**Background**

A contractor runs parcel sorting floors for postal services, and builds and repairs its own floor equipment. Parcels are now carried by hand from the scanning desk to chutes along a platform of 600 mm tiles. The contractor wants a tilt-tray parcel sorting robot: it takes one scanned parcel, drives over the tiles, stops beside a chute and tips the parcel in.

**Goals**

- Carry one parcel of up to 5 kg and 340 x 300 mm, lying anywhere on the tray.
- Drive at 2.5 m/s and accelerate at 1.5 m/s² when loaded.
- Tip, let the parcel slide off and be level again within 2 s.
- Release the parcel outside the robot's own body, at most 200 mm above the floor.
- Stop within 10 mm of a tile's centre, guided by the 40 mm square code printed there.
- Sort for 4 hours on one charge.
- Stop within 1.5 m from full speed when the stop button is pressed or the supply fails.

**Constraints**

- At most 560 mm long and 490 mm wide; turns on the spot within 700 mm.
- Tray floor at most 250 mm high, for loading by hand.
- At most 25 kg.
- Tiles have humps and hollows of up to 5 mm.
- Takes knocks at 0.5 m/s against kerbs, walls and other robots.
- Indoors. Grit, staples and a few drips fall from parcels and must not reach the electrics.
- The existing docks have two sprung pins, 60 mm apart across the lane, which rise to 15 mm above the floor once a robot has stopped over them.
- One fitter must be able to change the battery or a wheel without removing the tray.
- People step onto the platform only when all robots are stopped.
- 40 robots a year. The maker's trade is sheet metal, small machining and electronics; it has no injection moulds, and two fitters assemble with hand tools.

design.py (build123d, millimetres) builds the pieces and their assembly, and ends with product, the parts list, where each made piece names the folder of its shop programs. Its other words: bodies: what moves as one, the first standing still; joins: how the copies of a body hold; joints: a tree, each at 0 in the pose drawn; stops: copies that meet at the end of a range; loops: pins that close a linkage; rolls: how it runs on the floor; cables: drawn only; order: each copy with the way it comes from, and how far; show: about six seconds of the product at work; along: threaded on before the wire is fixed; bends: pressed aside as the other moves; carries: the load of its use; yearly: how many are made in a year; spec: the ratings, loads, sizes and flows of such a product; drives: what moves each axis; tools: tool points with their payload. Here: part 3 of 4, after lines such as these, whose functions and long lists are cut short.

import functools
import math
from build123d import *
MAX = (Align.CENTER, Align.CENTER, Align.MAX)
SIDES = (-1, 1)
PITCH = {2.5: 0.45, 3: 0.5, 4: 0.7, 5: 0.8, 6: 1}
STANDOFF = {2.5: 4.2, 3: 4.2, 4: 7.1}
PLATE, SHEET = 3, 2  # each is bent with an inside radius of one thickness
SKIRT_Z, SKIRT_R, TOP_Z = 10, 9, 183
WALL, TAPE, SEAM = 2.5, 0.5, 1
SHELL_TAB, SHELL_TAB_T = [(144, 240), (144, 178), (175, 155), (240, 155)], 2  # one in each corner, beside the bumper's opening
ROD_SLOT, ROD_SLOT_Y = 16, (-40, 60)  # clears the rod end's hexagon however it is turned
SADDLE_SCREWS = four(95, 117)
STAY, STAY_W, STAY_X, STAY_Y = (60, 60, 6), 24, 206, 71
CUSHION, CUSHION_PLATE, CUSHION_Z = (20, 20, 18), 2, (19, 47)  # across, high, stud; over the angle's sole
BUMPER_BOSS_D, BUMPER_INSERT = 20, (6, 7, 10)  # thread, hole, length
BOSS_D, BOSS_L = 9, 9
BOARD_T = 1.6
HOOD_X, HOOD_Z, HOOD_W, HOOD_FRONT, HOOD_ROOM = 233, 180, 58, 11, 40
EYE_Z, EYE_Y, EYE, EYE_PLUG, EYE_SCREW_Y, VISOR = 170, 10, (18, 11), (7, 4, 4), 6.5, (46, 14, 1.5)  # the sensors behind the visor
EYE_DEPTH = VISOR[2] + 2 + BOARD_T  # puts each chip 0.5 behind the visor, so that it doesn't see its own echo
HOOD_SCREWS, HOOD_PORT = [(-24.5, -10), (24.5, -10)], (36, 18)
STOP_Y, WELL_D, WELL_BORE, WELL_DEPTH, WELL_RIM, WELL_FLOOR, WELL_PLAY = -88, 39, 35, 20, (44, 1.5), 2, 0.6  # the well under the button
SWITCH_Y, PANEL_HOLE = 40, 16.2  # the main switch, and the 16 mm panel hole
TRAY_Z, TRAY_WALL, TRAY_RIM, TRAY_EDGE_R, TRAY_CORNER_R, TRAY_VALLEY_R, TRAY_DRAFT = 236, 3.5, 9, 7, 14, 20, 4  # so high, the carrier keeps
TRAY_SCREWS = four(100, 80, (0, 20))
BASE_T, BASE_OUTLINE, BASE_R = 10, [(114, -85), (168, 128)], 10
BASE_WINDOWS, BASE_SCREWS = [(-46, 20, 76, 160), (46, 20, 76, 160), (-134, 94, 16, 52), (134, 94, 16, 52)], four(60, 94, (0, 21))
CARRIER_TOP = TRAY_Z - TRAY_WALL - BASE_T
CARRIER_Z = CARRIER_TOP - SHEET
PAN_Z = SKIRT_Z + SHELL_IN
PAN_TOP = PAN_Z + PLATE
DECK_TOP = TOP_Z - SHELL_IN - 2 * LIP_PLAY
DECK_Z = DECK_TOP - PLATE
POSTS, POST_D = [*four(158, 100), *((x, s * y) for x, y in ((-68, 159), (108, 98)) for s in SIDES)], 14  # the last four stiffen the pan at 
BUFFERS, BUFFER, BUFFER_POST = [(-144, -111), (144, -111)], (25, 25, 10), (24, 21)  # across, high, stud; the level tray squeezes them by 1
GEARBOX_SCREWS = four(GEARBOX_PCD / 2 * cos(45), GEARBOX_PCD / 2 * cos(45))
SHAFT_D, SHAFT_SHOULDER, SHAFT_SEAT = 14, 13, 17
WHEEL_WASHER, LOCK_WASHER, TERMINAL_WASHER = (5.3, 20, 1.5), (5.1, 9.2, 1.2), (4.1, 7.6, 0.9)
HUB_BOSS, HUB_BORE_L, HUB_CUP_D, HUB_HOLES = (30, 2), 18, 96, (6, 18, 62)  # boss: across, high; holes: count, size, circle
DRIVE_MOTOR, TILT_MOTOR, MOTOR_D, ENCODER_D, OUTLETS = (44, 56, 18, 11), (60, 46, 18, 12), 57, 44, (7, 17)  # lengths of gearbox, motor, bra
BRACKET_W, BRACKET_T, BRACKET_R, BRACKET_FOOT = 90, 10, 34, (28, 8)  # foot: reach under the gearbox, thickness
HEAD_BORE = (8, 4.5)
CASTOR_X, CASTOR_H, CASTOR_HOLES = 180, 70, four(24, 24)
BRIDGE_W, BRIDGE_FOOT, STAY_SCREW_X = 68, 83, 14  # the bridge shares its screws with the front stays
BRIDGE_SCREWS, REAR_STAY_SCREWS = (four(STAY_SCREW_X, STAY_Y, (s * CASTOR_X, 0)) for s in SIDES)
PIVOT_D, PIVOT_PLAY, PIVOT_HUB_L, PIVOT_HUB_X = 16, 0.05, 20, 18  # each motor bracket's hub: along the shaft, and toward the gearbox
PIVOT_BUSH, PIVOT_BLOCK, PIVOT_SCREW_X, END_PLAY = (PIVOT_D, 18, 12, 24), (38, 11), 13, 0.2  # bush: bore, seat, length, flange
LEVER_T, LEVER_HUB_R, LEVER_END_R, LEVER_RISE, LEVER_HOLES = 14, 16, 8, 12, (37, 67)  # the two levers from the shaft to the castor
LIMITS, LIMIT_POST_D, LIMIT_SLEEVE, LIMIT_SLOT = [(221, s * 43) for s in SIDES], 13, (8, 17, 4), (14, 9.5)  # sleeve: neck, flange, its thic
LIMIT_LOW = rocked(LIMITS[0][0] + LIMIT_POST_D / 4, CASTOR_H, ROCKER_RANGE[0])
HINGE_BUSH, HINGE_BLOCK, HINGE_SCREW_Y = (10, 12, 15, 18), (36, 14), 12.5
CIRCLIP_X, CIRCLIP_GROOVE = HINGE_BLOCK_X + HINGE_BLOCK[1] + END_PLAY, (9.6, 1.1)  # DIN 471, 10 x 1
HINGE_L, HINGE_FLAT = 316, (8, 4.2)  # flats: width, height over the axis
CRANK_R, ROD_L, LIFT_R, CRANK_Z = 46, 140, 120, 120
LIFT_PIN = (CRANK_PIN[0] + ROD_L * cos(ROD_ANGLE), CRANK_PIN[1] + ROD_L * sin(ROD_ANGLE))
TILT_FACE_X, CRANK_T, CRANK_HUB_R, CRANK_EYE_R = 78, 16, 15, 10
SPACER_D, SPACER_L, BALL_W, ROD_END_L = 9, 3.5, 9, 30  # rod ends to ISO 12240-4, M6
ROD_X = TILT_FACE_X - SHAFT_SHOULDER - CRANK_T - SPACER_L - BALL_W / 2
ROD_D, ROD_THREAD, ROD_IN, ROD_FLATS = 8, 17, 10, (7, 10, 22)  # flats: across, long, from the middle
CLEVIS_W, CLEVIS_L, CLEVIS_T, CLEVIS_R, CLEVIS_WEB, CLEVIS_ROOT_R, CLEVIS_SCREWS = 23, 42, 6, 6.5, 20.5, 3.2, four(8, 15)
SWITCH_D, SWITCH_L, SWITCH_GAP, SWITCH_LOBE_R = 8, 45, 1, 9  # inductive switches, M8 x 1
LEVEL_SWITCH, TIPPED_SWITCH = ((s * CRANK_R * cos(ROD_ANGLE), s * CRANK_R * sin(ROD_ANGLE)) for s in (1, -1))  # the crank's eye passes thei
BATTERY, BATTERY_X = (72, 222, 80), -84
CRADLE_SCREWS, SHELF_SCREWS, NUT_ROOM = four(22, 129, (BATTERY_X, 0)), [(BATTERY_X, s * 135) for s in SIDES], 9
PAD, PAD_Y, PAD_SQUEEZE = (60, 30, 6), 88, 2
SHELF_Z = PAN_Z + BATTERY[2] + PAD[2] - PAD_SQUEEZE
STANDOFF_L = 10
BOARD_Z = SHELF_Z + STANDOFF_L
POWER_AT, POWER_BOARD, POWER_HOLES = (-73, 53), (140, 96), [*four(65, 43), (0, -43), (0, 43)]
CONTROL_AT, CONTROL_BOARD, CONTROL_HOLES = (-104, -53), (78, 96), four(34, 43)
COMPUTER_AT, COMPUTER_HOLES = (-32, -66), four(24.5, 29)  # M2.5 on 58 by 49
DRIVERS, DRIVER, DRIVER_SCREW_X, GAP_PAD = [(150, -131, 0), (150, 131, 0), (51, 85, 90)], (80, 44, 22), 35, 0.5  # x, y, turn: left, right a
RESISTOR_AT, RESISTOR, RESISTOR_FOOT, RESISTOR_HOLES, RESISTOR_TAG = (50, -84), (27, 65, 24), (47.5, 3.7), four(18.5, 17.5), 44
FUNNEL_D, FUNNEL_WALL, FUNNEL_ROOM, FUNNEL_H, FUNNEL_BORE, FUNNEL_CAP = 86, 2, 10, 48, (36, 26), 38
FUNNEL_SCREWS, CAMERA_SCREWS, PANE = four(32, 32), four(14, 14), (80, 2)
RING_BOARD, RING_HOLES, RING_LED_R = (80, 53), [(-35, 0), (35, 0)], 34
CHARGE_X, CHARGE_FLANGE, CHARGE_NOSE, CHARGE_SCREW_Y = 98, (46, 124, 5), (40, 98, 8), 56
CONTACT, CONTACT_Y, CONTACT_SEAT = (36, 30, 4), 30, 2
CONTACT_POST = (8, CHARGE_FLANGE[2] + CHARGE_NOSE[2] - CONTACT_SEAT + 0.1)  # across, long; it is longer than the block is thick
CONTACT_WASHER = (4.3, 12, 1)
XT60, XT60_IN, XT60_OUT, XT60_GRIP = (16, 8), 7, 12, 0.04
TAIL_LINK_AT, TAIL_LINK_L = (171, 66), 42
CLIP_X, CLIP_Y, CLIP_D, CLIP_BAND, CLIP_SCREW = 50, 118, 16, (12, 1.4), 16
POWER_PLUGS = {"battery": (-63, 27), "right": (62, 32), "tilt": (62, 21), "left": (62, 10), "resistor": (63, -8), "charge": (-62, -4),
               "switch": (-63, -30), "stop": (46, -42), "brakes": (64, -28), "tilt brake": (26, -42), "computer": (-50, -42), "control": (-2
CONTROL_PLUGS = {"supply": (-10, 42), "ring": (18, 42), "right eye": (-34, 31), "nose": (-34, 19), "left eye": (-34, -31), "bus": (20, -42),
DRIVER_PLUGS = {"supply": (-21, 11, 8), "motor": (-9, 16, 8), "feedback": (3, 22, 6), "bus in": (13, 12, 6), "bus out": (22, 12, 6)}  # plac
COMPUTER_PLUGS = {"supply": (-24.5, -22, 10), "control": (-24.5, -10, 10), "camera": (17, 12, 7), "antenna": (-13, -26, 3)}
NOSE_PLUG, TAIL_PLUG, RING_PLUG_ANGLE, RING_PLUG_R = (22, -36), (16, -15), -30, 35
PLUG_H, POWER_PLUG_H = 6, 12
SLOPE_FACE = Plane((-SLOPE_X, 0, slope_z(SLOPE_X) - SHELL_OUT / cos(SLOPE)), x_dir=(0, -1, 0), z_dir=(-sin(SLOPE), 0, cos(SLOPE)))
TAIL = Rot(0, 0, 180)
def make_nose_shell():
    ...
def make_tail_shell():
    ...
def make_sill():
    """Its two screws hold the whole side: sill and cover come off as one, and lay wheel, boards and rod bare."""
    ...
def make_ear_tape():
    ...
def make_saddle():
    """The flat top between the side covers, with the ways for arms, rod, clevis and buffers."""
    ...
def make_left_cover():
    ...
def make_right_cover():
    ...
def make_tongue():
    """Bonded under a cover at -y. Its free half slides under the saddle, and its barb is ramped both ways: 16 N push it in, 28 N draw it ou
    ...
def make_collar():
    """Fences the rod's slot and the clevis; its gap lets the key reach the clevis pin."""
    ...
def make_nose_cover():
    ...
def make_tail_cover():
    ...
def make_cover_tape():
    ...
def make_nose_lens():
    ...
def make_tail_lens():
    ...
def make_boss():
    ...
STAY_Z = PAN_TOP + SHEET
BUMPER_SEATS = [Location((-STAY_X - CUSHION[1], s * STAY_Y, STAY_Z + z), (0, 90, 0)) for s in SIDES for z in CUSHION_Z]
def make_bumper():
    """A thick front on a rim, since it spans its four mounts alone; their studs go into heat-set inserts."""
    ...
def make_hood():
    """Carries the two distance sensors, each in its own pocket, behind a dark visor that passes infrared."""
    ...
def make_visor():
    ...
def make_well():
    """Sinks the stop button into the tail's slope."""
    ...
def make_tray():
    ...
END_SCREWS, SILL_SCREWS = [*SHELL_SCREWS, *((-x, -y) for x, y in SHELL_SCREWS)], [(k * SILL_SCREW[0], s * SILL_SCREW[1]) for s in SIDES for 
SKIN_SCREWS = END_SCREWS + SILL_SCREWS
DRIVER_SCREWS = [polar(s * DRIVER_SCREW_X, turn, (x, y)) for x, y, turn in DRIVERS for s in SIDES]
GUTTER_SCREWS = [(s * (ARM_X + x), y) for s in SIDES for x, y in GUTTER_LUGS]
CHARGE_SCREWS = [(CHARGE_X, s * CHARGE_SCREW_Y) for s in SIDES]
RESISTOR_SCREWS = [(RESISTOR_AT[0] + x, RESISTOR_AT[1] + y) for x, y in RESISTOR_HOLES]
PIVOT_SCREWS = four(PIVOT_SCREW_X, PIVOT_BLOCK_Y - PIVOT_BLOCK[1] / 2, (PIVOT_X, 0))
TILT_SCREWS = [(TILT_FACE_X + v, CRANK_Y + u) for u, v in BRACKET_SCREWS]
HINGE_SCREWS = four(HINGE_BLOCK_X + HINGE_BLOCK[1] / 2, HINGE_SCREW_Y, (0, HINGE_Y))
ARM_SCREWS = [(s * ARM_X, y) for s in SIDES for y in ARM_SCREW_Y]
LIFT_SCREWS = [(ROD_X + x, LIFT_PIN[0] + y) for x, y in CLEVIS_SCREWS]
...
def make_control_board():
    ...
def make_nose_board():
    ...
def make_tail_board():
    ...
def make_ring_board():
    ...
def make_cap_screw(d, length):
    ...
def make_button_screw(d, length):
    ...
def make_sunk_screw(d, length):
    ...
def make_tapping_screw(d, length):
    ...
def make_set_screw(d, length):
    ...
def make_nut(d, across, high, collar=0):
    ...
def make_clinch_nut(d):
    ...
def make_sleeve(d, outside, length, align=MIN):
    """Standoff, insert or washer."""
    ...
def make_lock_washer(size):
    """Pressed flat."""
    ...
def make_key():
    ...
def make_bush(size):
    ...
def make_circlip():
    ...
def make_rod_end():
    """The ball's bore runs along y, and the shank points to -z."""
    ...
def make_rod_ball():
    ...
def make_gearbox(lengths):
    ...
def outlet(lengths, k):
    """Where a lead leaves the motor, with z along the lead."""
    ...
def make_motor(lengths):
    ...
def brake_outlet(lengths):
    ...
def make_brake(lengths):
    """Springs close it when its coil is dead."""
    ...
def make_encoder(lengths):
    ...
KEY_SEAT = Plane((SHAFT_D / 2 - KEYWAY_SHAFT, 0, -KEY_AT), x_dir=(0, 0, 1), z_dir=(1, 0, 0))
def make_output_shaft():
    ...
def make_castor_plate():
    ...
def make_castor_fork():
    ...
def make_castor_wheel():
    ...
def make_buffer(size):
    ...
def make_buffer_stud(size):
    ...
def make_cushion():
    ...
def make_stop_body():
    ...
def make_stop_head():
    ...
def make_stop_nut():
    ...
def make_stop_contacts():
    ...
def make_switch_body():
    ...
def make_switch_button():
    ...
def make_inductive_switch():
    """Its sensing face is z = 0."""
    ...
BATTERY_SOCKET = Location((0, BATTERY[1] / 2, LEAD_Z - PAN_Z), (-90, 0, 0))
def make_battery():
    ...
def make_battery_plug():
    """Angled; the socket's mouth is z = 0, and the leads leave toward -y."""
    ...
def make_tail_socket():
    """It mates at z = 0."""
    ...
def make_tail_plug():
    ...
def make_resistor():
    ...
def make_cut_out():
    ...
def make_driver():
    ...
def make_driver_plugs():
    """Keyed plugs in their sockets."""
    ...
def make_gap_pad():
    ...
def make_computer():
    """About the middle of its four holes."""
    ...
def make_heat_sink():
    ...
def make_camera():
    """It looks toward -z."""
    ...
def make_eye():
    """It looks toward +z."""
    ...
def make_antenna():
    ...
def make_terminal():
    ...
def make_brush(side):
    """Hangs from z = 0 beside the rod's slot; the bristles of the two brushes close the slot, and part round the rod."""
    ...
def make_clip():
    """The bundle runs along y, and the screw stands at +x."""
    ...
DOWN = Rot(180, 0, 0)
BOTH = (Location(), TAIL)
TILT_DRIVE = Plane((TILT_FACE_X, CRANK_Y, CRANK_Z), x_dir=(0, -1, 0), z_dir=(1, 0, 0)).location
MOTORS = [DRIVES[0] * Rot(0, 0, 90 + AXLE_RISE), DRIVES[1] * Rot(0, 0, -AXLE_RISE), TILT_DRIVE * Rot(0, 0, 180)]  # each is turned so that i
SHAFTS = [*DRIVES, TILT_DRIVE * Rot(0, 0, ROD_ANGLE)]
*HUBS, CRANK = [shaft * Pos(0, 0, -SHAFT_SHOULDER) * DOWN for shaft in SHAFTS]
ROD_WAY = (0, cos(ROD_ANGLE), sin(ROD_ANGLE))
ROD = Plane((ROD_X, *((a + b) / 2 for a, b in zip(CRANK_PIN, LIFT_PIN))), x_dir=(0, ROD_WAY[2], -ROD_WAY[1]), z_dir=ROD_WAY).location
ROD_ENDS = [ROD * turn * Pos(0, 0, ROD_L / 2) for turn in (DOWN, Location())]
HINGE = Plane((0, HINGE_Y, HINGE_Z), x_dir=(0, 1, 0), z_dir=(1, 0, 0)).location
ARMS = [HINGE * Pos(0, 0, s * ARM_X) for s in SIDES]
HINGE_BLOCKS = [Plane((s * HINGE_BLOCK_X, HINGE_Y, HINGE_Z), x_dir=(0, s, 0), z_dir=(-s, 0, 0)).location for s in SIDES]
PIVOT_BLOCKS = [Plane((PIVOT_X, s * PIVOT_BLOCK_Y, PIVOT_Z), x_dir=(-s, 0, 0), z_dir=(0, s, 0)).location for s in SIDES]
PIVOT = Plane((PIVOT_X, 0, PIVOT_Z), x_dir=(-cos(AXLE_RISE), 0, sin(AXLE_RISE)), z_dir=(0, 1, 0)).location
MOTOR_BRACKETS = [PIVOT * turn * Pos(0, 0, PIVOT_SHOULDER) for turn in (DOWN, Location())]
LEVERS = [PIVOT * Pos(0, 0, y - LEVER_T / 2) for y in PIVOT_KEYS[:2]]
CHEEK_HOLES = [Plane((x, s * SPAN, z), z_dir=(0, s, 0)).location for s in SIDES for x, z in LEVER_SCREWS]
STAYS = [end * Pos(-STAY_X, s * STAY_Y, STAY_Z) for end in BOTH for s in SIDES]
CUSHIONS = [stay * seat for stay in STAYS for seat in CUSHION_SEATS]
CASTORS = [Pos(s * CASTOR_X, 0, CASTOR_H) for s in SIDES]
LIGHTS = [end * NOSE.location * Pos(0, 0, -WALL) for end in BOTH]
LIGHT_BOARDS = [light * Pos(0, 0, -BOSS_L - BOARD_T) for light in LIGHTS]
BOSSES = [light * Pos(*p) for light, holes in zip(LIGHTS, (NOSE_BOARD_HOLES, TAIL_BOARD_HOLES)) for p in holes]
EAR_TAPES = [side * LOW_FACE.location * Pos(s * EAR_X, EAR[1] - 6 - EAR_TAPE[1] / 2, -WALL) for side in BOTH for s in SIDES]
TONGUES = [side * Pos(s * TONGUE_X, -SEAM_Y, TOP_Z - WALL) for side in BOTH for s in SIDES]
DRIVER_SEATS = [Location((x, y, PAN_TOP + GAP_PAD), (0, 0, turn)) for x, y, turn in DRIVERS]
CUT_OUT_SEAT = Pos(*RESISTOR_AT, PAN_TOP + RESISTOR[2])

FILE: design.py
VISOR_SEAT = Plane((VISOR[2] - HOOD_X, 0, EYE_Z), x_dir=(0, -1, 0), z_dir=(-1, 0, 0)).location
EYES = [VISOR_SEAT * Pos(-s * EYE_Y, 0, VISOR[2] + BOARD_T - EYE_DEPTH) for s in SIDES]
WELL, MAIN_SWITCH = (TAIL * SLOPE_FACE.location * Pos(y, 0) for y in (STOP_Y, SWITCH_Y))
STOP = WELL * Pos(0, 0, -WELL_DEPTH)
SENSORS = [TILT_DRIVE * Pos(*at, SWITCH_GAP - SHAFT_SHOULDER) * DOWN for at in (LEVEL_SWITCH, TIPPED_SWITCH)]
AERIAL = Pos(-CASTOR_X - BRIDGE_W / 4, 0, CASTOR_H + SHEET)
CLIPS = [Plane((CLIP_X, s * CLIP_Y, DECK_Z), x_dir=(0, s, 0), z_dir=(0, 0, -1)).location for s in SIDES]
TAIL_CLIP = Plane((*TAIL_LINK_AT, DECK_Z), x_dir=(-1, 0, 0), z_dir=(0, 0, -1)).location
TAIL_LINK = TAIL_CLIP * Location((0, -TAIL_LINK_L / 2, CLIP_D / 2 + CLIP_BAND[1]), (90, 0, 0))
CONTACTS = [(CHARGE_X, s * CONTACT_Y) for s in SIDES]
CONTACT_Z = PAN_TOP - CHARGE_NOSE[2] + CONTACT_SEAT - CONTACT[2]
TERMINAL_Z = CONTACT_Z + CONTACT[2] + CONTACT_POST[1] + CONTACT_WASHER[2]
PACK = Pos(BATTERY_X, 0, PAN_Z)
CAMERA_Z, RING_Z = PAN_TOP + FUNNEL_H, PAN_TOP + FUNNEL_ROOM


def up(places, z):
    return [Pos(x, y, z) for x, y in places]


def down(places, z):
    return [Pos(x, y, z) * DOWN for x, y in places]


if __name__ == "__main__":
    m4x10 = make_button_screw(4, 10)
    m4x8 = make_button_screw(4, 8)
    m5x12 = make_button_screw(5, 12)
    m5x10 = make_button_screw(5, 10)
    clinch_4 = make_clinch_nut(4)
    clinch_5 = make_clinch_nut(5)
    clinch_6 = make_clinch_nut(6)
    tapping_2_9 = make_tapping_screw(2.9, 9.5)
    tapping_2_2 = make_tapping_screw(2.2, 6.5)
    lock_nut_5 = make_nut(5, 8, 4.7, 1.5)
    contact = make_contact()
    contact_washer = make_sleeve(*CONTACT_WASHER)
    terminal_washer = make_lock_washer(TERMINAL_WASHER)
    terminal = make_terminal()
    motor_bracket = make_motor_bracket()
    cap_m5x20 = make_cap_screw(5, 20)
    drive_gearbox = make_gearbox(DRIVE_MOTOR)
    drive_motor = make_motor(DRIVE_MOTOR)
    drive_brake = make_brake(DRIVE_MOTOR)
    drive_encoder = make_encoder(DRIVE_MOTOR)
    output_shaft = make_output_shaft()
    cap_m4x12 = make_cap_screw(4, 12)
    key = make_key()
    hub = make_hub()
    tread = make_tread()
    washer = make_sleeve(*WHEEL_WASHER)
    lock_washer = make_lock_washer(LOCK_WASHER)
    castor_cup = make_castor_cup()
    castor_plate = make_castor_plate()
    castor_fork = make_castor_fork()
    castor_wheel = make_castor_wheel()
    m6x10 = make_button_screw(6, 10)
    pivot_block = make_pivot_block()
    pivot_bush = make_bush(PIVOT_BUSH)
    rocker_lever = make_rocker_lever()
    m5x20 = make_button_screw(5, 20)
    limit_post = make_limit_post()
    limit_sleeve = make_limit_sleeve()
    cap_m5x30 = make_cap_screw(5, 30)
    bumper_stay = make_bumper_stay()
    packer = make_packer()
    cushion = make_cushion()
    cushion_stud = make_buffer_stud(CUSHION)
    lock_nut_6 = make_nut(6, 10, 5.2, 1.8)
    gap_pad = make_gap_pad()
    driver = make_driver()
    driver_plugs = make_driver_plugs()
    battery_pad = make_battery_pad()
    standoff_3 = make_sleeve(3, STANDOFF[3], STANDOFF_L)

    standoff_2_5 = make_sleeve(2.5, STANDOFF[2.5], STANDOFF_L)
    m3x6 = make_button_screw(3, 6)
    cap_m2_5x6 = make_cap_screw(2.5, 6)
    deck_post = make_post()
    standoff_4 = make_sleeve(4, STANDOFF[4], TOP_Z - WALL - DECK_Z)
    buffer = make_buffer(BUFFER)
    buffer_stud = make_buffer_stud(BUFFER)
    buffer_post = make_buffer_post()
    clip = make_clip()
    m5x16 = make_button_screw(5, 16)
    inductive_switch = make_inductive_switch()
    nut_8 = make_nut(SWITCH_D, 13, 4)
    rod_end = make_rod_end()
    rod_ball = make_rod_ball()
    nut_6 = make_nut(6, 10, 3)
    hinge_block = make_hinge_block()
    hinge_bush = make_bush(HINGE_BUSH)
    circlip = make_circlip()
    arm = make_arm()
    set_screw = make_set_screw(4, 8)
    sill = make_sill()
    ear_tape = make_ear_tape()
    tongue = make_tongue()
    cover_tape = make_cover_tape()
    boss = make_boss()
    bumper = make_bumper()
    insert_6 = make_sleeve(*BUMPER_INSERT, MAX)
    eye = make_eye()
    sunk_m5x20 = make_sunk_screw(5, 20)

    assembly = Compound(children=[
        Location() * make_pan(),  # Pan-1
        *[place * clinch_4 for place in up(SKIN_SCREWS, PAN_TOP)],  # Skin nut
        *[place * clinch_4 for place in down(SHELF_SCREWS + DRIVER_SCREWS + CHARGE_SCREWS, PAN_Z)],  # Pan nut
        *[place * clinch_5 for place in down(BRIDGE_SCREWS, PAN_Z)],  # Bridge nut
        *[place * clinch_5 for place in down(REAR_STAY_SCREWS, PAN_Z)],  # Stay nut
        *[place * clinch_4 for place in down(RESISTOR_SCREWS, PAN_Z)],  # Resistor nut
        Pos(0, 0, PAN_TOP) * make_pane(),  # Pane-1
        Pos(0, 0, PAN_TOP) * make_funnel(),  # Funnel-1
        *[place * tapping_2_9 for place in down(FUNNEL_SCREWS, PAN_Z)],  # Funnel screw
        Pos(0, 0, RING_Z) * DOWN * make_ring_board(),  # Ring board-1
        *[place * tapping_2_2 for place in down(RING_HOLES, RING_Z - BOARD_T)],  # Ring screw
        Pos(0, 0, CAMERA_Z) * make_camera(),  # Camera-1
        *[place * tapping_2_2 for place in up(CAMERA_SCREWS, CAMERA_Z + BOARD_T)],  # Camera screw
        Pos(CHARGE_X, 0, PAN_TOP) * make_charge_block(),  # Charge block-1
        *[place * m4x10 for place in up(CHARGE_SCREWS, PAN_TOP + CHARGE_FLANGE[2])],  # Charge block screw
        *[place * contact for place in down(CONTACTS, CONTACT_Z)],  # Contact
        *[place * contact_washer for place in up(CONTACTS, CONTACT_Z + CONTACT[2] + CONTACT_POST[1])],  # Contact washer
        *[place * TAIL * terminal for place in up(CONTACTS, TERMINAL_Z)],  # Ring terminal
        *[place * terminal_washer for place in up(CONTACTS, TERMINAL_Z + 0.8)],  # Terminal washer
        *[place * m4x10 for place in up(CONTACTS, TERMINAL_Z + 0.8 + TERMINAL_WASHER[2])],  # Contact screw
        *[place * motor_bracket for place in MOTOR_BRACKETS],  # Motor bracket
        *[place * clamp_screw(PIVOT_HUB_L) * cap_m5x20 for place in MOTOR_BRACKETS],  # Bracket screw
        *[place * drive_gearbox for place in MOTORS[:2]],  # Drive gearbox
        *[place * drive_motor for place in MOTORS[:2]],  # Drive motor
        *[place * drive_brake for place in MOTORS[:2]],  # Drive brake
        *[place * drive_encoder for place in MOTORS[:2]],  # Drive encoder
        *[place * output_shaft for place in SHAFTS[:2]],  # Drive shaft
        *[place * cap_m4x12 for place in [motor * Pos(x, y, HEAD_BORE[1] - BRACKET_T) * DOWN for motor in MOTORS for x, y in GEARBOX_SCREWS]],  # Gearbox screw
        *[place * KEY_SEAT.location * key for place in SHAFTS],  # Key
        *[place * hub for place in HUBS],  # Hub
        *[place * tread for place in HUBS],  # Tread
        *[place * Pos(0, 0, HUB_BORE_L) * washer for place in HUBS],  # Wheel washer
        *[place * Pos(0, 0, HUB_BORE_L + WHEEL_WASHER[2]) * lock_washer for place in HUBS],  # Lock washer
        *[place * Pos(0, 0, HUB_BORE_L + WHEEL_WASHER[2] + LOCK_WASHER[2]) * m5x12 for place in HUBS],  # Wheel screw
        *[place * Pos(CASTOR_X, 0, PAN_TOP) * castor_cup for place in reversed(BOTH)],  # Castor cup
        *[place * tapping_2_9 for place in down(CUP_SCREWS, PAN_Z)],  # Cup screw
        Location() * make_bridge(),  # Bridge-1
        *[place * packer for place in STAYS[2:]],  # Packer
        *[place * bumper_stay for place in STAYS],  # Bumper stay
        *[place * m5x16 for place in up(BRIDGE_SCREWS, STAY_Z + STAY[2])],  # Bridge screw
        *[place * m5x16 for place in up(REAR_STAY_SCREWS, STAY_Z + STAY[2])],  # Stay screw
        *[place * cushion for place in CUSHIONS],  # Cushion
        *[place * cushion_stud for place in CUSHIONS],  # Cushion stud
        *[place * Pos(0, 0, CUSHION[1]) * DOWN * cushion_stud for place in CUSHIONS],  # Bumper stud
        *[place * Pos(0, 0, -STAY[2]) * DOWN * lock_nut_6 for place in CUSHIONS],  # Cushion nut
        *[place * castor_plate for place in CASTORS],  # Castor plate
        *[place * castor_fork for place in CASTORS],  # Castor fork
        *[place * castor_wheel for place in CASTORS],  # Castor wheel
        *[place * clinch_6 for place in [castor * hole for castor in CASTORS for hole in up(CASTOR_HOLES, SHEET)]],  # Castor nut
        *[place * m6x10 for place in [castor * hole for castor in CASTORS for hole in down(CASTOR_HOLES, -SHEET)]],  # Castor screw
        Location() * make_rocker(),  # Rocker-1
        *[place * pivot_block for place in PIVOT_BLOCKS],  # Pivot block
        *[place * pivot_bush for place in PIVOT_BLOCKS],  # Pivot bush
        PIVOT * make_rocker_shaft(),  # Rocker shaft-1
        *[PIVOT * seat.location * key for seat in PIVOT_KEY_SEATS],  # Rocker key
        *[place * rocker_lever for place in LEVERS],  # Rocker lever
        *[place * LEVER_SET_SCREW * set_screw for place in LEVERS],  # Lever set screw
        *[place * DOWN * clinch_5 for place in CHEEK_HOLES],  # Lever nut
        *[place * Pos(0, 0, SHEET + LEVER_T) * m5x20 for place in CHEEK_HOLES],  # Lever screw
        *[place * m5x12 for place in down(PIVOT_SCREWS, PAN_Z)],  # Pivot block screw
        *[place * limit_post for place in up(LIMITS, PAN_TOP)],  # Limit post
        *[place * m5x12 for place in down(LIMITS, PAN_Z)],  # Limit post screw
        *[place * limit_sleeve for place in up(LIMITS, LIMIT_LOW)],  # Limit sleeve
        *[place * cap_m5x30 for place in up(LIMITS, LIMIT_LOW + LIMIT_L)],  # Limit screw
        Pos(*RESISTOR_AT, PAN_TOP) * make_resistor(),  # Braking resistor-1
        CUT_OUT_SEAT * make_cut_out(),  # Thermal cut-out-1
        *[place * m4x10 for place in up(RESISTOR_SCREWS, PAN_TOP + RESISTOR_FOOT[1])],  # Resistor screw
        *[place * Pos(0, 0, -GAP_PAD) * gap_pad for place in DRIVER_SEATS],  # Gap pad
        *[place * driver for place in DRIVER_SEATS],  # Driver
        *[place * driver_plugs for place in DRIVER_SEATS],  # Driver plugs
        *[place * m4x10 for place in up(DRIVER_SCREWS, PAN_TOP + GAP_PAD + PLATE)],  # Driver screw
        Location() * make_cradle(),  # Cradle-1
        PACK * make_battery(),  # Battery-1
        PACK * BATTERY_SOCKET * make_battery_plug(),  # Battery plug-1
        *[place * m4x10 for place in down(CRADLE_SCREWS, PAN_Z - SHEET)],  # Cradle screw
        *[place * battery_pad for place in up([(BATTERY_X, s * PAD_Y) for s in SIDES], SHELF_Z)],  # Battery pad
        Location() * make_shelf(),  # Shelf-1
        *[place * m4x8 for place in up(SHELF_SCREWS, PAN_TOP + SHEET)],  # Shelf screw
        *[place * clinch_4 for place in up(CRADLE_SCREWS, PAN_TOP + SHEET)],  # Cradle nut
        *[place * standoff_3 for place in up(BOARD_POSTS, SHELF_Z)],  # Board standoff
        *[place * standoff_2_5 for place in up(COMPUTER_POSTS, SHELF_Z)],  # Computer standoff
        Pos(*POWER_AT, BOARD_Z) * make_power_board(),  # Power board-1
        Pos(*CONTROL_AT, BOARD_Z) * make_control_board(),  # Control board-1
        Pos(*COMPUTER_AT, BOARD_Z) * make_computer(),  # Computer-1
        Pos(*COMPUTER_AT, BOARD_Z) * make_heat_sink(),  # Computer heat sink-1
        *[place * m3x6 for place in up(BOARD_POSTS, BOARD_Z + BOARD_T)],  # Board screw
        *[place * cap_m2_5x6 for place in up(COMPUTER_POSTS, BOARD_Z + BOARD_T)],  # Computer screw
        *[place * deck_post for place in up(POSTS, PAN_TOP)],  # Post
        *[place * m5x12 for place in down(POSTS, PAN_Z)],  # Post screw
        Location() * make_deck(),  # Deck-1
        *[place * m5x12 for place in up(POSTS, DECK_TOP)],  # Deck screw
        *[place * standoff_4 for place in up(SADDLE_SCREWS, DECK_Z)],  # Saddle standoff
        *[place * buffer_post for place in up(BUFFERS, DECK_TOP)],  # Buffer post
        *[place * m6x10 for place in down(BUFFERS, DECK_Z)],  # Buffer screw
        *[place * buffer for place in up(BUFFERS, DECK_TOP + BUFFER_POST[1])],  # Buffer
        *[place * buffer_stud for place in up(BUFFERS, DECK_TOP + BUFFER_POST[1])],  # Buffer stud
        *[place * clip for place in [*CLIPS, TAIL_CLIP]],  # Cable clip
        TAIL_LINK * make_tail_socket(),  # Tail socket-1
        TAIL_LINK * make_tail_plug(),  # Tail plug-1
        *[place * m5x16 for place in up(CLIP_SCREWS, DECK_TOP)],  # Clip screw
        *[place * lock_nut_5 for place in down(CLIP_SCREWS, DECK_Z - 2 * CLIP_BAND[1])],  # Clip nut
        TILT_DRIVE * make_tilt_bracket(),  # Tilt bracket-1
        *[place * m5x10 for place in up(TILT_SCREWS, DECK_TOP)],  # Tilt bracket screw
        MOTORS[2] * make_gearbox(TILT_MOTOR),  # Tilt gearbox-1
        MOTORS[2] * make_motor(TILT_MOTOR),  # Tilt motor-1
        MOTORS[2] * make_brake(TILT_MOTOR),  # Tilt brake-1
        MOTORS[2] * make_encoder(TILT_MOTOR),  # Tilt Hall sensors-1
        SHAFTS[2] * output_shaft,  # Tilt shaft-1
        *[place * inductive_switch for place in SENSORS],  # Inductive switch
        *[TILT_DRIVE * Pos(*at) * nut_8 for at in (LEVEL_SWITCH, TIPPED_SWITCH)],  # Switch lock nut
        CRANK * make_crank(),  # Crank-1
        CRANK * clamp_screw(CRANK_T) * cap_m5x20,  # Clamp screw-1
        CRANK * Pos(CRANK_R, 0, CRANK_T + SPACER_L) * make_spacer(),  # Spacer-1
        CRANK * Pos(CRANK_R, 0, CRANK_T + SPACER_L + BALL_W) * make_cap_screw(6, 20),  # Crank pin-1
        ROD * make_rod(),  # Rod-1
        ROD_ENDS[0] * rod_end,  # Lower rod end-1
        ROD_ENDS[0] * rod_ball,  # Lower rod ball-1
        ROD_ENDS[0] * Pos(0, 0, -ROD_END_L) * DOWN * nut_6,  # Lower rod nut-1
        ROD_ENDS[1] * rod_end,  # Rod end-1
        ROD_ENDS[1] * rod_ball,  # Rod ball-1
        ROD_ENDS[1] * Pos(0, 0, -ROD_END_L) * DOWN * nut_6,  # Rod nut-1
        *[place * hinge_block for place in HINGE_BLOCKS],  # Hinge block
        *[place * hinge_bush for place in HINGE_BLOCKS],  # Hinge bush
        *[place * m5x12 for place in up(HINGE_SCREWS, DECK_TOP)],  # Hinge block screw
        HINGE * make_hinge_shaft(),  # Hinge shaft-1
        *[place * circlip for place in [HINGE * turn * Pos(0, 0, CIRCLIP_X) for turn in (DOWN, Location())]],  # Circlip
        *[place * arm for place in ARMS],  # Arm
        *[place * Location((0, -HINGE_FLAT[1] - 8, 0), (90, 0, 0)) * set_screw for place in ARMS],  # Set screw
        Location() * make_front_gutter(),  # Front gutter-1
        Location() * make_rear_gutter(),  # Rear gutter-1
        *[place * tapping_2_9 for place in up(GUTTER_SCREWS, DECK_TOP)],  # Gutter screw
        *[place * sill for place in BOTH],  # Sill
        Location() * make_nose_shell(),  # Nose shell-1
        TAIL * make_tail_shell(),  # Tail shell-1
        *[place * m4x8 for place in down(END_SCREWS, PAN_Z - SHELL_TAB_T) + down(SILL_SCREWS, PAN_Z - WALL)],  # Skin screw
        Location() * make_nose_cover(),  # Nose cover-1
        TAIL * make_tail_cover(),  # Tail cover-1
        *[place * cover_tape for place in BOTH],  # Cover tape
        LIGHTS[0] * make_nose_lens(),  # Nose lens-1
        LIGHTS[1] * make_tail_lens(),  # Tail lens-1
        *[place * boss for place in BOSSES],  # Boss
        LIGHT_BOARDS[0] * make_nose_board(),  # Nose board-1
        LIGHT_BOARDS[1] * make_tail_board(),  # Tail board-1
        *[place * Pos(0, 0, -BOSS_L - BOARD_T) * DOWN * tapping_2_9 for place in BOSSES],  # Light screw
        *[place * bumper for place in BOTH],  # Bumper
        *[place * insert_6 for place in [end * seat for end in BOTH for seat in BUMPER_SEATS]],  # Bumper insert
        Location() * make_hood(),  # Hood-1
        *[SLOPE_FACE.location * place * tapping_2_9 for place in down(HOOD_SCREWS, -WALL)],  # Hood screw
        VISOR_SEAT * make_visor(),  # Visor-1
        *[place * eye for place in EYES],  # Distance sensor
        *[place * tapping_2_2 for place in [eye_place * Pos(s * EYE_SCREW_Y, 0) for eye_place in EYES for s in SIDES]],  # Sensor screw
        AERIAL * make_antenna(),  # Antenna-1
        WELL * make_well(),  # Well-1
        STOP * make_stop_body(),  # Stop body-1
        STOP * make_stop_head(),  # Stop head-1
        STOP * make_stop_nut(),  # Stop nut-1
        STOP * make_stop_contacts(),  # Stop contacts-1
        MAIN_SWITCH * make_switch_body(),  # Main switch-1
        MAIN_SWITCH * make_switch_button(),  # Main switch button-1
        MAIN_SWITCH * Pos(0, 0, -WALL) * DOWN * make_nut(16, 18, 3),  # Main switch nut-1
        Location() * make_saddle(),  # Saddle-1
        Location() * make_left_cover(),  # Left cover-1
        Location() * make_right_cover(),  # Right cover-1
        *[place * ear_tape for place in EAR_TAPES],  # Ear tape
        *[place * tongue for place in TONGUES],  # Tongue
        Pos(ROD_X, sum(ROD_SLOT_Y) / 2, TOP_Z) * make_collar(),  # Collar-1
        Pos(ROD_X, 0, TOP_Z - WALL) * make_brush(-1),  # Front brush-1
        Pos(ROD_X, 0, TOP_Z - WALL) * make_brush(1),  # Rear brush-1
        *[place * m4x10 for place in up(SADDLE_SCREWS, TOP_Z)],  # Saddle screw
        Pos(ROD_X, *LIFT_PIN) * make_clevis(),  # Clevis-1
        Location((ROD_X - CLEVIS_W / 2, *LIFT_PIN), (0, -90, 0)) * make_button_screw(6, 25),  # Clevis pin-1
        Location() * make_carrier(),  # Carrier-1
        *[place * clinch_4 for place in down(BASE_SCREWS, CARRIER_Z)],  # Base nut
        *[place * clinch_5 for place in down(TRAY_SCREWS, CARRIER_Z)],  # Tray nut
        *[place * m4x10 for place in up(ARM_SCREWS, CARRIER_TOP)],  # Arm screw
        *[place * m4x8 for place in up(LIFT_SCREWS, CARRIER_TOP)],  # Clevis screw
        Pos(0, 0, CARRIER_TOP + BASE_T) * make_tray_base(),  # Tray base-1
        *[place * m4x10 for place in up(BASE_SCREWS, CARRIER_TOP + BASE_T / 2)],  # Base screw
        Location() * make_tray(),  # Tray-1
        *[place * sunk_m5x20 for place in up(TRAY_SCREWS, TRAY_Z)],  # Tray screw
    ])


def copies(name, *numbers):
    """The copies of a piece with these numbers; one number n stands for the first n."""
    return [f"{name}-{k}" for k in (range(1, numbers[0] + 1) if len(numbers) == 1 else range(numbers[0], numbers[1] + 1))]


def made(name, material, finish, **more):
    return {name: {"folder": name.lower().replace(" ", "_"), "material": material, "finish": finish, **more}}


def standard(size, *names, **more):
    return {name: {"bought": size, **more} for name in names}


def unit(what, *parts):
    """The parts of one bought unit: name, material, finish, grams and threads."""
    return {name: {"bought": what, "material": material, "finish": finish, "grams": grams, **({"threads": threads} if threads else {})} for name, material, finish, grams, *threads in parts}


def thread(male, d, start, end, pitch=None, **more):
    start, end = ([0, 0, p] if isinstance(p, (int, float)) else list(p) for p in (start, end))
    return {"male": male, "d": d, "pitch": pitch or PITCH[d], "from": start, "to": end, **more}


def spot(place, x=0, y=0, z=0):
    return [round(v, 3) for v in (place * Pos(x, y, z)).position]


def way(place, sign=1):
    return [round(sign * v, 6) for v in place.z_axis.direction]


def join(how, host, *guests):
    return [[guest, host, how] for guest in guests]


def hinge(name, on, at, axis, **more):
    return {"name": name, "type": "hinge", "on": on, "moves": name, "at": list(at), "axis": list(axis), **more}


def put(names, source=None, travel=30):
    return {"put": [names] if isinstance(names, str) else names, **({"from": list(source), "travel": travel} if source else {})}


def group(name, steps, source, travel):
    return [{"group": name, "steps": steps}, put(f"@{name}", source, travel)]


ABOVE, BELOW, AHEAD, BEHIND, LEFT, RIGHT = (0, 0, 1), (0, 0, -1), (-1, 0, 0), (1, 0, 0), (0, -1, 0), (0, 1, 0)
YELLOW, MATT_BLACK, GLOSS_BLACK, BLACK_METAL = "#e8b800 plastic", "#1b1c1e matt plastic", "#0c0c0e gloss plastic", "black paint"
SHEET_ALLOY, BAR_ALLOY = "aluminium 5052-H32", "aluminium 6061-T6"
GEARBOX_THREADS = [thread(False, 4, (x, y, 0), (x, y, 9)) for x, y in GEARBOX_SCREWS]
END_THREAD = thread(False, 5, -SHAFT_SHOULDER - SHAFT_SEAT, 12 - SHAFT_SHOULDER - SHAFT_SEAT)


def drive_steps(k):
    """One side of the rocker, from the middle of its shaft outward."""
    s = SIDES[k - 1]
    out, keyed = (0, s, 0), way(PIVOT * PIVOT_KEY_SEATS[0].location)
    return [
        put(f"Rocker key-{k}", keyed),
        put(f"Rocker lever-{k}", out, 110),
        put(f"Lever set screw-{k}", way(PIVOT * LEVER_SET_SCREW)),
        *group(f"pivot {k}", [put(f"Pivot block-{k}"), put(f"Pivot bush-{k}", out)], out, 40),
        put(f"Rocker key-{k + 2}", keyed),
        put(f"Motor bracket-{k}", out),
        put(f"Bracket screw-{k}", way(MOTOR_BRACKETS[k - 1] * clamp_screw(PIVOT_HUB_L))),
        put([f"Drive {part}-{k}" for part in ("gearbox", "motor", "brake", "encoder", "shaft")], (0, -s, 0), 35),
        put(copies("Gearbox screw", 4 * k - 3, 4 * k), out),
        put(f"Key-{k}", (s, 0, 0)),
        *group(f"wheel {k}", [put(f"Hub-{k}"), {"put": [f"Tread-{k}"], "in_place": "poured"}], out, 30),  # the tread is moulded on before the wheel comes to the bench
        put(f"Wheel washer-{k}", out),
        put(f"Lock washer-{k}", out),
        put(f"Wheel screw-{k}", out),
    ]


def bumper_steps(k):
    """The mounts are screwed into the bumper by hand, and their free studs go through the stays."""
    out, inward, four_of = (AHEAD, BEHIND)[k - 1], (BEHIND, AHEAD)[k - 1], (4 * k - 3, 4 * k)
    mounts = [put([f"Bumper stud-{n}", f"Cushion-{n}", f"Cushion stud-{n}"], inward) for n in range(4 * k - 3, 4 * k + 1)]
    return [*group(f"bumper {k}", [put(f"Bumper-{k}"), put(copies("Bumper insert", *four_of), inward), *mounts], out, 60), put(copies("Cushion nut", *four_of), inward, 20)]


def side_steps(k, side):
    """With the tray on and level, as in service."""
    out, inward, pair = (LEFT, RIGHT)[k - 1], (RIGHT, LEFT)[k - 1], (2 * k - 1, 2 * k)
    steps = [put(f"{side} cover-1"), put(copies("Tongue", *pair), BELOW), put(copies("Ear tape", *pair), inward, 90), put(f"Sill-{k}", inward, 90)]
    return [*group(f"{side} side", steps, out, 120), put(copies("Skin screw", 2 * k + 7, 2 * k + 8), BELOW)]


def castor_steps(k):
    return [put([f"Castor {part}-{k}" for part in ("plate", "fork", "wheel")], BELOW, 70), put(copies("Castor screw", 4 * k - 3, 4 * k), BELOW, 80)]


def hinge_steps(k):
    block = [put(f"Hinge block-{k}"), put(f"Hinge bush-{k}", (-SIDES[k - 1], 0, 0))]
    return [*group(f"hinge {k}", block, BELOW, 30), put(copies("Hinge block screw", 2 * k - 1, 2 * k), ABOVE)]

def end_steps(k, end, bosses, fittings):
    out, inward = (AHEAD, BEHIND)[k - 1], (BEHIND, AHEAD)[k - 1]
    cover_steps = [put(f"{end} cover-1"), put(f"{end} lens-1", inward), put(copies("Boss", *bosses), inward), put(f"Cover tape-{k}", inward, 60)]
    return [*group(end, [
        put(f"{end} shell-1"),
        *group(f"{end} cover", cover_steps, out, 90),
        put(f"{end} board-1", inward, 140),
        put(copies("Light screw", *bosses), inward, 140),
        *fittings,
    ], out, 150), put(copies("Skin screw", 4 * k - 3, 4 * k), BELOW)]


NOSE_SLOPE, TAIL_SLOPE = way(SLOPE_FACE.location), way(WELL)
NOSE_FITTINGS = [
    *group("hood", [put("Hood-1"), put(copies("Distance sensor", 2), AHEAD), put(copies("Sensor screw", 4), AHEAD), put("Visor-1", AHEAD)], NOSE_SLOPE, 30),
    put(copies("Hood screw", 2), way(SLOPE_FACE.location, -1), 20),
]
TAIL_FITTINGS = [
    *group("stop", [put("Well-1"), put(["Stop body-1", "Stop head-1"], TAIL_SLOPE, 40), put("Stop nut-1", way(WELL, -1), 15), put("Stop contacts-1", way(WELL, -1), 15)], TAIL_SLOPE, 70),
    put(["Main switch-1", "Main switch button-1"], TAIL_SLOPE, 40),
    put("Main switch nut-1", way(WELL, -1), 40),
]
TILT_STEPS = [
    put("Tilt bracket-1"),
    put(["Tilt gearbox-1", "Tilt motor-1", "Tilt brake-1", "Tilt Hall sensors-1", "Tilt shaft-1"], BEHIND, 70),
    put(copies("Gearbox screw", 9, 12), AHEAD),
    put("Key-3", [-v for v in ROD_WAY]),
    put("Crank-1", AHEAD),
    put("Clamp screw-1", (0, -ROD_WAY[2], ROD_WAY[1])),
    put(copies("Inductive switch", 2), BEHIND, 50),
    put(copies("Switch lock nut", 2), BEHIND, 50),
    *group("rod", [
        put("Rod-1"),
        put("Lower rod nut-1", [-v for v in ROD_WAY]),
        put("Rod nut-1", ROD_WAY),
        put(["Lower rod end-1", "Lower rod ball-1"], [-v for v in ROD_WAY]),
        put(["Rod end-1", "Rod ball-1"], ROD_WAY),
        put("Crank pin-1", AHEAD),
        put("Spacer-1", BEHIND),
    ], AHEAD, 30),
]


def plug(at, places, name, high=PLUG_H):
    """The top of a plug on one of the shelf's boards."""
    x, y, *own = places[name]
    return Pos(at[0] + x, at[1] + y, BOARD_Z + (own[0] if own else BOARD_T + high))


def power(name):
    return plug(POWER_AT, POWER_PLUGS, name, POWER_PLUG_H if name in ("battery", "left", "right", "tilt", "charge", "resistor") else PLUG_H)


def control(name):
    return plug(CONTROL_AT, CONTROL_PLUGS, name)


def computer(name):
    return plug(COMPUTER_AT, COMPUTER_PLUGS, name)


def driver_plug(k, name):
    return DRIVER_SEATS[k] * Pos(DRIVER_PLUGS[name][0], 0, DRIVER[2] + POWER_PLUG_H)


def clipped(s, y, z):
    """Through the left or right clip, off its middle by y and z."""
    return (CLIP_X, s * (CLIP_Y + y), DECK_Z - CLIP_BAND[1] - CLIP_D / 2 + z, 1, 0, 0)


def lead(d, colour, start, *between, end, leaves="chassis"):
    """A cable that leaves one place along its z and enters the other against it."""
    points = [["chassis", list(p[:3]), *([list(p[3:])] if p[3:] else [])] for p in between]
    return {"d": d, "finish": f"{colour} rubber", "through": [[leaves, spot(start), way(start)], *points, ["chassis", spot(end), way(end, -1)]]}


def twin(d, pitches, start, *between, end):
    """Two cores side by side; at the ends they part to the pitches of their terminals."""
    line = [start.position, *(Vector(p[:3]) for p in between), end.position]
    aside = [(Vector(p[3:]) if p[3:] else after - before).cross(Vector(ABOVE)).normalized() * d / 2 for p, before, after in zip(between, line, line[2:])]
    beside = lambda s: [(*(round(v, 1) for v in Vector(p[:3]) + step * s), *p[3:]) for p, step in zip(between, aside)]
    return [lead(d, colour, start * Pos(s * pitches[0] / 2, 0), *beside(s), end=end * Pos(s * pitches[1] / 2, 0)) for s, colour in zip(SIDES, ("red", "black"))]


def motor_leads(k):
    """Their bows take up the rocker's 5 of travel."""
    s = SIDES[k]
    return [
        lead(5, "orange", MOTORS[k] * outlet(DRIVE_MOTOR, 0), (70, s * 116, 88), (104, s * 119, 86), (132, s * 125, 80), end=driver_plug(k, "motor"), leaves="rocker"),
        lead(4, "grey", MOTORS[k] * outlet(DRIVE_MOTOR, 1), (72, s * 109, 95), (106, s * 113, 94), (142, s * 123, 88), end=driver_plug(k, "feedback"), leaves="rocker"),
        lead(2, "blue", MOTORS[k] * brake_outlet(DRIVE_MOTOR), (-37, s * 28, 50), (-33, s * 24, 76), (-10, s * 24, 91), (10, s * 24, 104), (8, 8 + s * 12, 130), end=power("brakes") * Pos(0, s * 3.75), leaves="rocker"),
    ]


def tail_lead(beside, run, start, ahead, behind, end):
    """From a board to the tail's socket, and from its plug on; run lays each of the two lengths."""
    to_socket = [clipped(1, beside, 3), (90, 116 + beside, 160), (132, 114 + beside, 132), (164 + beside / 2, 115 + beside, 144)]
    return [
        *run(start, *ahead, *to_socket, end=TAIL_LINK * Pos(-beside, 0, -TAIL_LINK_L) * DOWN),
        *run(TAIL_LINK * Pos(-beside, 0, TAIL_LINK_L), *behind, end=end * DOWN),
    ]


def sheathed(d, colour):
    return lambda *route, end: [lead(d, colour, *route, end=end)]


def paired(d, pitch):
    return functools.partial(twin, d, (pitch, pitch))


BATTERY_LEADS = PACK * BATTERY_SOCKET * Location((0, -XT60[1], XT60_OUT / 2), (90, 0, 0))
TERMINAL_ENDS = [Location((x - 18.3, y, TERMINAL_Z + 2), (0, -90, 0)) for x, y in CONTACTS]
RING_PLUG = Pos(0, 0, RING_Z - BOARD_T - 2.5) * Rot(0, 0, RING_PLUG_ANGLE) * Location((RING_PLUG_R + 4, 0, 0), (0, 90, 90))

BRUSHES = ["Front brush-1", "Rear brush-1"]
ROD_COPIES = ["Rod-1", "Rod end-1", "Rod nut-1", "Lower rod end-1", "Lower rod nut-1"]

product = {
    "name": "Tilt-tray parcel sorting robot",
    "yearly": 40,
    "pieces": {
        **made("Saddle", "ABS", YELLOW),
        **made("Left cover", "ABS", YELLOW),
        **made("Right cover", "ABS", YELLOW),
        **made("Nose cover", "ABS", YELLOW),
        **made("Tail cover", "ABS", YELLOW),
        **made("Nose shell", "ABS", MATT_BLACK),
        **made("Tail shell", "ABS", MATT_BLACK),
        **made("Sill", "PA12", MATT_BLACK),
        **made("Bumper", "PA12", MATT_BLACK),
        **made("Hood", "PA12", MATT_BLACK),
        **made("Funnel", "PA12", MATT_BLACK),
        **made("Castor cup", "PA12", MATT_BLACK),
        **made("Front gutter", "PA12", MATT_BLACK),
        **made("Rear gutter", "PA12", MATT_BLACK),
        **made("Tongue", "PA12", MATT_BLACK),
        **made("Collar", "ABS", MATT_BLACK),
        **made("Well", "PA12", MATT_BLACK),
        **made("Boss", "ABS", MATT_BLACK),
        **made("Tray", "ABS", GLOSS_BLACK),
        **made("Tray base", "ABS", MATT_BLACK),
        **made("Nose lens", "PC", "#d8f0ff plastic"),
        **made("Tail lens", "PC", "#d8f0ff plastic"),
        **made("Visor", "acrylic", GLOSS_BLACK),
        **made("Pane", "acrylic", "clear"),
        **made("Pan", SHEET_ALLOY, "aluminium"),
        **made("Deck", SHEET_ALLOY, "aluminium"),
        **made("Shelf", SHEET_ALLOY, "aluminium"),
        **made("Packer", SHEET_ALLOY, "aluminium"),
        **made("Carrier", SHEET_ALLOY, BLACK_METAL),
        **made("Bridge", "steel DC01", "zinc steel"),
        **made("Rocker", "steel DC01", "zinc steel"),
        **made("Cradle", "steel DC01", "zinc steel"),
        **made("Battery pad", "foam", "black foam"),
        **made("Post", BAR_ALLOY, "aluminium"),
        **made("Limit post", BAR_ALLOY, "aluminium"),
        **made("Limit sleeve", BAR_ALLOY, "aluminium"),
        **made("Buffer post", BAR_ALLOY, "aluminium"),
        **made("Bumper stay", BAR_ALLOY, "aluminium"),
        **made("Rocker lever", BAR_ALLOY, "aluminium"),
        **made("Rocker shaft", "stainless steel 303", "stainless steel"),
        **made("Motor bracket", BAR_ALLOY, "aluminium"),
        **made("Tilt bracket", BAR_ALLOY, "aluminium", threads=[thread(False, SWITCH_D, (*at, -BRACKET_T), (*at, 0), 1) for at in (LEVEL_SWITCH, TIPPED_SWITCH)]),
        **made("Pivot block", BAR_ALLOY, "aluminium"),
        **made("Hinge block", BAR_ALLOY, "aluminium"),
        **made("Arm", BAR_ALLOY, "black anodised aluminium"),
        **made("Clevis", BAR_ALLOY, "black anodised aluminium"),
        **made("Hub", BAR_ALLOY, "aluminium"),
        **made("Tread", "TPU", "black rubber"),
        **made("Crank", "steel C45", "blackened steel"),
        **made("Spacer", "stainless steel 303", "stainless steel"),
        **made("Rod", "stainless steel 303", "stainless steel"),
        **made("Hinge shaft", "stainless steel 303", "stainless steel"),
        **made("Charge block", "acetal (POM)", "black plastic"),
        **made("Contact", "copper", "nickel"),
        **made("Power board", "FR4", "green"),
        **made("Control board", "FR4", "green"),
        **made("Nose board", "FR4", "white"),
        **made("Tail board", "FR4", "white"),
        **made("Ring board", "FR4", "white"),
        **unit("brushless servo motor 24 V 100 W, 3000 rpm, with planetary gearbox 7:1, spring-applied brake 0.32 N m (coil 12 V 4 W), Hall sensors and 1000-line encoder",
               ("Drive gearbox", "steel", "steel", 620, *GEARBOX_THREADS), ("Drive motor", "steel", "black paint", 680), ("Drive brake", "steel", "zinc steel", 170),
               ("Drive encoder", "PA6", "black plastic", 55), ("Drive shaft", "steel", "steel", 95, END_THREAD)),
        **unit("brushless motor 24 V 60 W, 3000 rpm, with planetary gearbox 50:1, spring-applied brake 0.16 N m (coil 12 V 3 W) and Hall sensors",
               ("Tilt gearbox", "steel", "steel", 850, *GEARBOX_THREADS), ("Tilt motor", "steel", "black paint", 530), ("Tilt brake", "steel", "zinc steel", 150),
               ("Tilt Hall sensors", "PA6", "black plastic", 25), ("Tilt shaft", "steel", "steel", 95, END_THREAD)),
        **unit("ball-race swivel castor, wheel 50 x 20 on ball bearings, 70 high, holes 48 x 48, 40 kg",
               ("Castor plate", "zinc steel", "zinc steel", 86), ("Castor fork", "zinc steel", "zinc steel", 93), ("Castor wheel", "rubber", "grey", 33)),
        **unit("female rod end M6, right-hand, bore 6, 6.8 kN",
               ("Rod end", "zinc steel", "zinc steel", 19.6, thread(False, 6, -ROD_END_L, ROD_IN + 2 - ROD_END_L)), ("Rod ball", "bearing steel", "chrome", 5.4)),
        **unit("female rod end M6, left-hand, bore 6, 6.8 kN",
               ("Lower rod end", "zinc steel", "zinc steel", 19.6, thread(False, 6, -ROD_END_L, ROD_IN + 2 - ROD_END_L, hand="left")), ("Lower rod ball", "bearing steel", "chrome", 5.4)),
        **unit("thin nut M6, left-hand, DIN 439", ("Lower rod nut", "zinc steel", "zinc steel", 1.4, thread(False, 6, 0, 3, hand="left"))),
        **unit("rubber buffer with stud 25 x 25, M6 x 10", ("Buffer", "rubber", "black rubber", 11), ("Buffer stud", "zinc steel", "zinc steel", 8, thread(True, 6, 0, -BUFFER[2]))),
        **unit("rubber buffer mount 20 x 20 M6, two studs 18 mm",
               ("Cushion", "rubber", "black rubber", 6), *((name, "zinc steel", "zinc steel", 8.6, thread(True, 6, 0, -CUSHION[2])) for name in ("Cushion stud", "Bumper stud"))),
        **unit("emergency stop button 16 mm, 30 mm head, pull or twist release, 2 NC",
               ("Stop body", "PA6", "black plastic", 5, thread(True, 16, -9.5, -0.5, 1)), ("Stop head", "PA6", "red plastic", 6),
               ("Stop nut", "PA6", "grey plastic", 1.5, thread(False, 16, -5.9, -WELL_FLOOR, 1)), ("Stop contacts", "PA6", "grey plastic", 5)),
        **unit("latching push switch 16 mm, black, 30 V DC 3 A",
               ("Main switch", "aluminium", "black anodised aluminium", 9, thread(True, 16, 0, -15, 1)), ("Main switch button", "aluminium", "black anodised aluminium", 1),
               ("Main switch nut", "brass", "nickel", 2.4, thread(False, 16, 0, 3, 1))),
        **unit("brushless servo driver 24 V, 8 A, 16 A peak, CANopen", ("Driver", "aluminium", "black anodised aluminium", 105), ("Driver plugs", "PA6", "green plastic", 15)),
        **unit("single-board computer 85 x 56 with Wi-Fi, 5 V 6 W", ("Computer", "FR4", "green", 46), ("Computer heat sink", "aluminium", "aluminium", 14)),
        **unit("LiFePO4 battery pack 25.6 V 10 Ah with protection board (BMS), thermistor and XT60 socket", ("Battery", "ABS", "#24508c plastic", 2600)),
        **unit("angled plug XT60, 30 A", ("Battery plug", "PA6", "yellow plastic", 7)),
        **unit("circular cable socket M12 A, 8 pins, straight, 30 V, 2 A", ("Tail socket", "PA6", "black plastic", 14, thread(False, 12, 0, -9, 1))),
        **unit("circular cable plug M12 A, 8 pins, moulded, 30 V, 2 A", ("Tail plug", "PA6", "black plastic", 14, thread(True, 12, 0, -7, 1))),
        **unit("wirewound braking resistor 4.7 ohm 100 W in an aluminium case 65 x 47.5, with thermal switch that opens at 80 C, 30 V DC 3 A",
               ("Braking resistor", "aluminium", "gold anodised aluminium", 115), ("Thermal cut-out", "bakelite", "black plastic", 3)),
        **unit("global-shutter camera module 33 x 33 with M12 lens, 3.3 V 0.5 W", ("Camera", "FR4", "black plastic", 14)),
        **unit("time-of-flight distance sensor module, 4 m, 3.3 V 20 mA", ("Distance sensor", "FR4", "black plastic", 1)),
        **unit("inductive proximity switch M8 x 1, all metals, 2 mm, 12 V PNP", ("Inductive switch", "brass", "blackened brass", 14, thread(True, SWITCH_D, -0.5, 5 - SWITCH_L, 1))),
        **unit("self-adhesive Wi-Fi stub antenna 2.4 and 5 GHz", ("Antenna", "ABS", "black plastic", 8)),
        **unit("double-sided acrylic foam tape, 0.5 thick, from the roll", ("Cover tape", "foam", "black foam", 5)),
        **unit("double-sided acrylic foam tape, 0.5 thick, pad 40 x 28", ("Ear tape", "foam", "black foam", 0.5)),
        **standard("self-adhesive strip brush, back 6 x 2.5, soft nylon bristles 18 long, cut to 100", "Front brush", "Rear brush", material="PA6", finish=MATT_BLACK, grams=2, flexible=True),
        **unit("thermal gap pad 80 x 44 x 0.5", ("Gap pad", "silicone", "grey rubber", 4)),
        **unit("one-piece crimp lug M4 for 1.5 mm2", ("Ring terminal", "copper", "tin", 0.8)),
        **unit("nylon P-clip 16 mm, 12 wide, M5, black", ("Cable clip", "PA6", "black plastic", 1.6)),
        **unit("flanged plain bush 10 x 12 x 15, flange 18, plastic", ("Hinge bush", "filled pa6 with solid lubricant", "dark grey plastic", 1)),
        **unit("flanged plain bush 16 x 18 x 12, flange 24, plastic", ("Pivot bush", "filled pa6 with solid lubricant", "dark grey plastic", 1.3)),
        **unit("shaft circlip DIN 471 10 x 1, groove 9.6 x 1.1", ("Circlip", "spring steel", "blackened spring steel", 0.4)),
        **unit("parallel key DIN6885 A 5 x 5 x 12, steel C45", ("Key", "steel C45", "bright steel", 2.1)),
        **unit("parallel key DIN6885 A 5 x 5 x 12, stainless", ("Rocker key", "stainless steel 316", "stainless steel", 2.1)),
        **unit("penny washer M5, 20 x 1.5, zinc steel", ("Wheel washer", "mild steel", "zinc steel", 3.4)),
        **unit("split lock washer M5, DIN 127 B, 9.2 x 1.2", ("Lock washer", "spring steel", "zinc steel", 0.4)),
        **unit("penny washer M4, 12 x 1, nickel-plated brass", ("Contact washer", "brass", "nickel", 0.8)),
        **unit("split lock washer M4, DIN 127 B, 7.6 x 0.9", ("Terminal washer", "spring steel", "zinc steel", 0.2)),
        **standard("ISO7380 M3x6", "Board screw"),
        **standard("ISO7380 M4x8", "Skin screw", "Shelf screw", "Clevis screw"),
        **standard("ISO7380 M4x10", "Cradle screw", "Driver screw", "Resistor screw", "Charge block screw", "Contact screw", "Arm screw", "Base screw"),
        **standard("ISO7380 M4x10", "Saddle screw", finish="blackened steel"),
        **standard("ISO7380 M5x10", "Tilt bracket screw"),
        **standard("ISO7380 M5x12", "Wheel screw", "Pivot block screw", "Limit post screw", "Post screw", "Deck screw", "Hinge block screw"),
        **standard("ISO7380 M5x16", "Clip screw", "Bridge screw", "Stay screw"),
        **standard("ISO7380 M5x20", "Lever screw"),
        **standard("ISO7380 M6x10", "Castor screw", "Buffer screw"),
        **standard("ISO7380 M6x25", "Clevis pin"),
        **standard("ISO4762 M2.5x6", "Computer screw"),
        **standard("ISO4762 M4x12", "Gearbox screw"),
        **standard("ISO4762 M5x20", "Clamp screw", "Bracket screw"),
        **standard("ISO4762 M5x30", "Limit screw"),
        **standard("ISO4762 M6x20", "Crank pin"),
        **standard("ISO10642 M5x20", "Tray screw", finish="blackened steel"),
        **standard("ISO4026 M4x8", "Set screw", "Lever set screw"),
        **standard("TAPPING 2.2x6.5", "Ring screw", "Camera screw", "Sensor screw"),
        **standard("TAPPING 2.9x9.5", "Funnel screw", "Cup screw", "Light screw", "Hood screw", "Gutter screw"),
        **standard("ISO4035 M6", "Rod nut"),
        **standard("ISO4035 M8x1", "Switch lock nut"),
        **standard("ISO7040 M5", "Clip nut"),
        **standard("ISO7040 M6", "Cushion nut"),
        **standard("CLINCH M4", "Skin nut", "Pan nut", "Resistor nut", "Cradle nut", "Base nut"),
        **standard("CLINCH M5", "Bridge nut", "Stay nut", "Lever nut", "Tray nut"),
        **standard("CLINCH M6", "Castor nut"),
        **standard("STANDOFF M2.5x10", "Computer standoff"),
        **standard("STANDOFF M3x10", "Board standoff"),
        **standard("STANDOFF M4x8", "Saddle standoff"),
        **standard("INSERT M6x10", "Bumper insert"),
    },
    "bodies": {
        "chassis": ["Pan-1"],
        **{f"{side} wheel": [f"{name}-{k}" for name in ("Drive shaft", "Key", "Hub", "Tread", "Wheel washer", "Lock washer", "Wheel screw")] for k, side in ((1, "left"), (2, "right"))},
        "rocker": ["Rocker-1", "Rocker shaft-1", "Castor plate-2", *copies("Castor nut", 5, 8), *copies("Castor screw", 5, 8), *copies("Gearbox screw", 8),
                   *(copy for name in ("Rocker lever", "Lever set screw", "Motor bracket", "Bracket screw", "Drive gearbox", "Drive motor", "Drive brake", "Drive encoder") for copy in copies(name, 2)),
                   *(copy for name in ("Rocker key", "Lever screw", "Lever nut") for copy in copies(name, 4))],
        "front swivel": ["Castor fork-1"],
        "front castor": ["Castor wheel-1"],
        "rear swivel": ["Castor fork-2"],
        "rear castor": ["Castor wheel-2"],
        "crank": ["Tilt shaft-1", "Key-3", "Crank-1", "Clamp screw-1", "Spacer-1", "Crank pin-1", "Lower rod ball-1"],
        "rod": ROD_COPIES,
        "tray": ["Tray-1", "Tray base-1", "Carrier-1", "Clevis-1", "Clevis pin-1", "Rod ball-1", "Hinge shaft-1",
                 *(copy for name in ("Arm", "Set screw", "Circlip") for copy in copies(name, 2)),
                 *(copy for name in ("Arm screw", "Clevis screw", "Base screw", "Base nut", "Tray screw", "Tray nut") for copy in copies(name, 4))],
        "stop": ["Stop head-1"],
        "main switch": ["Main switch button-1"],
    },
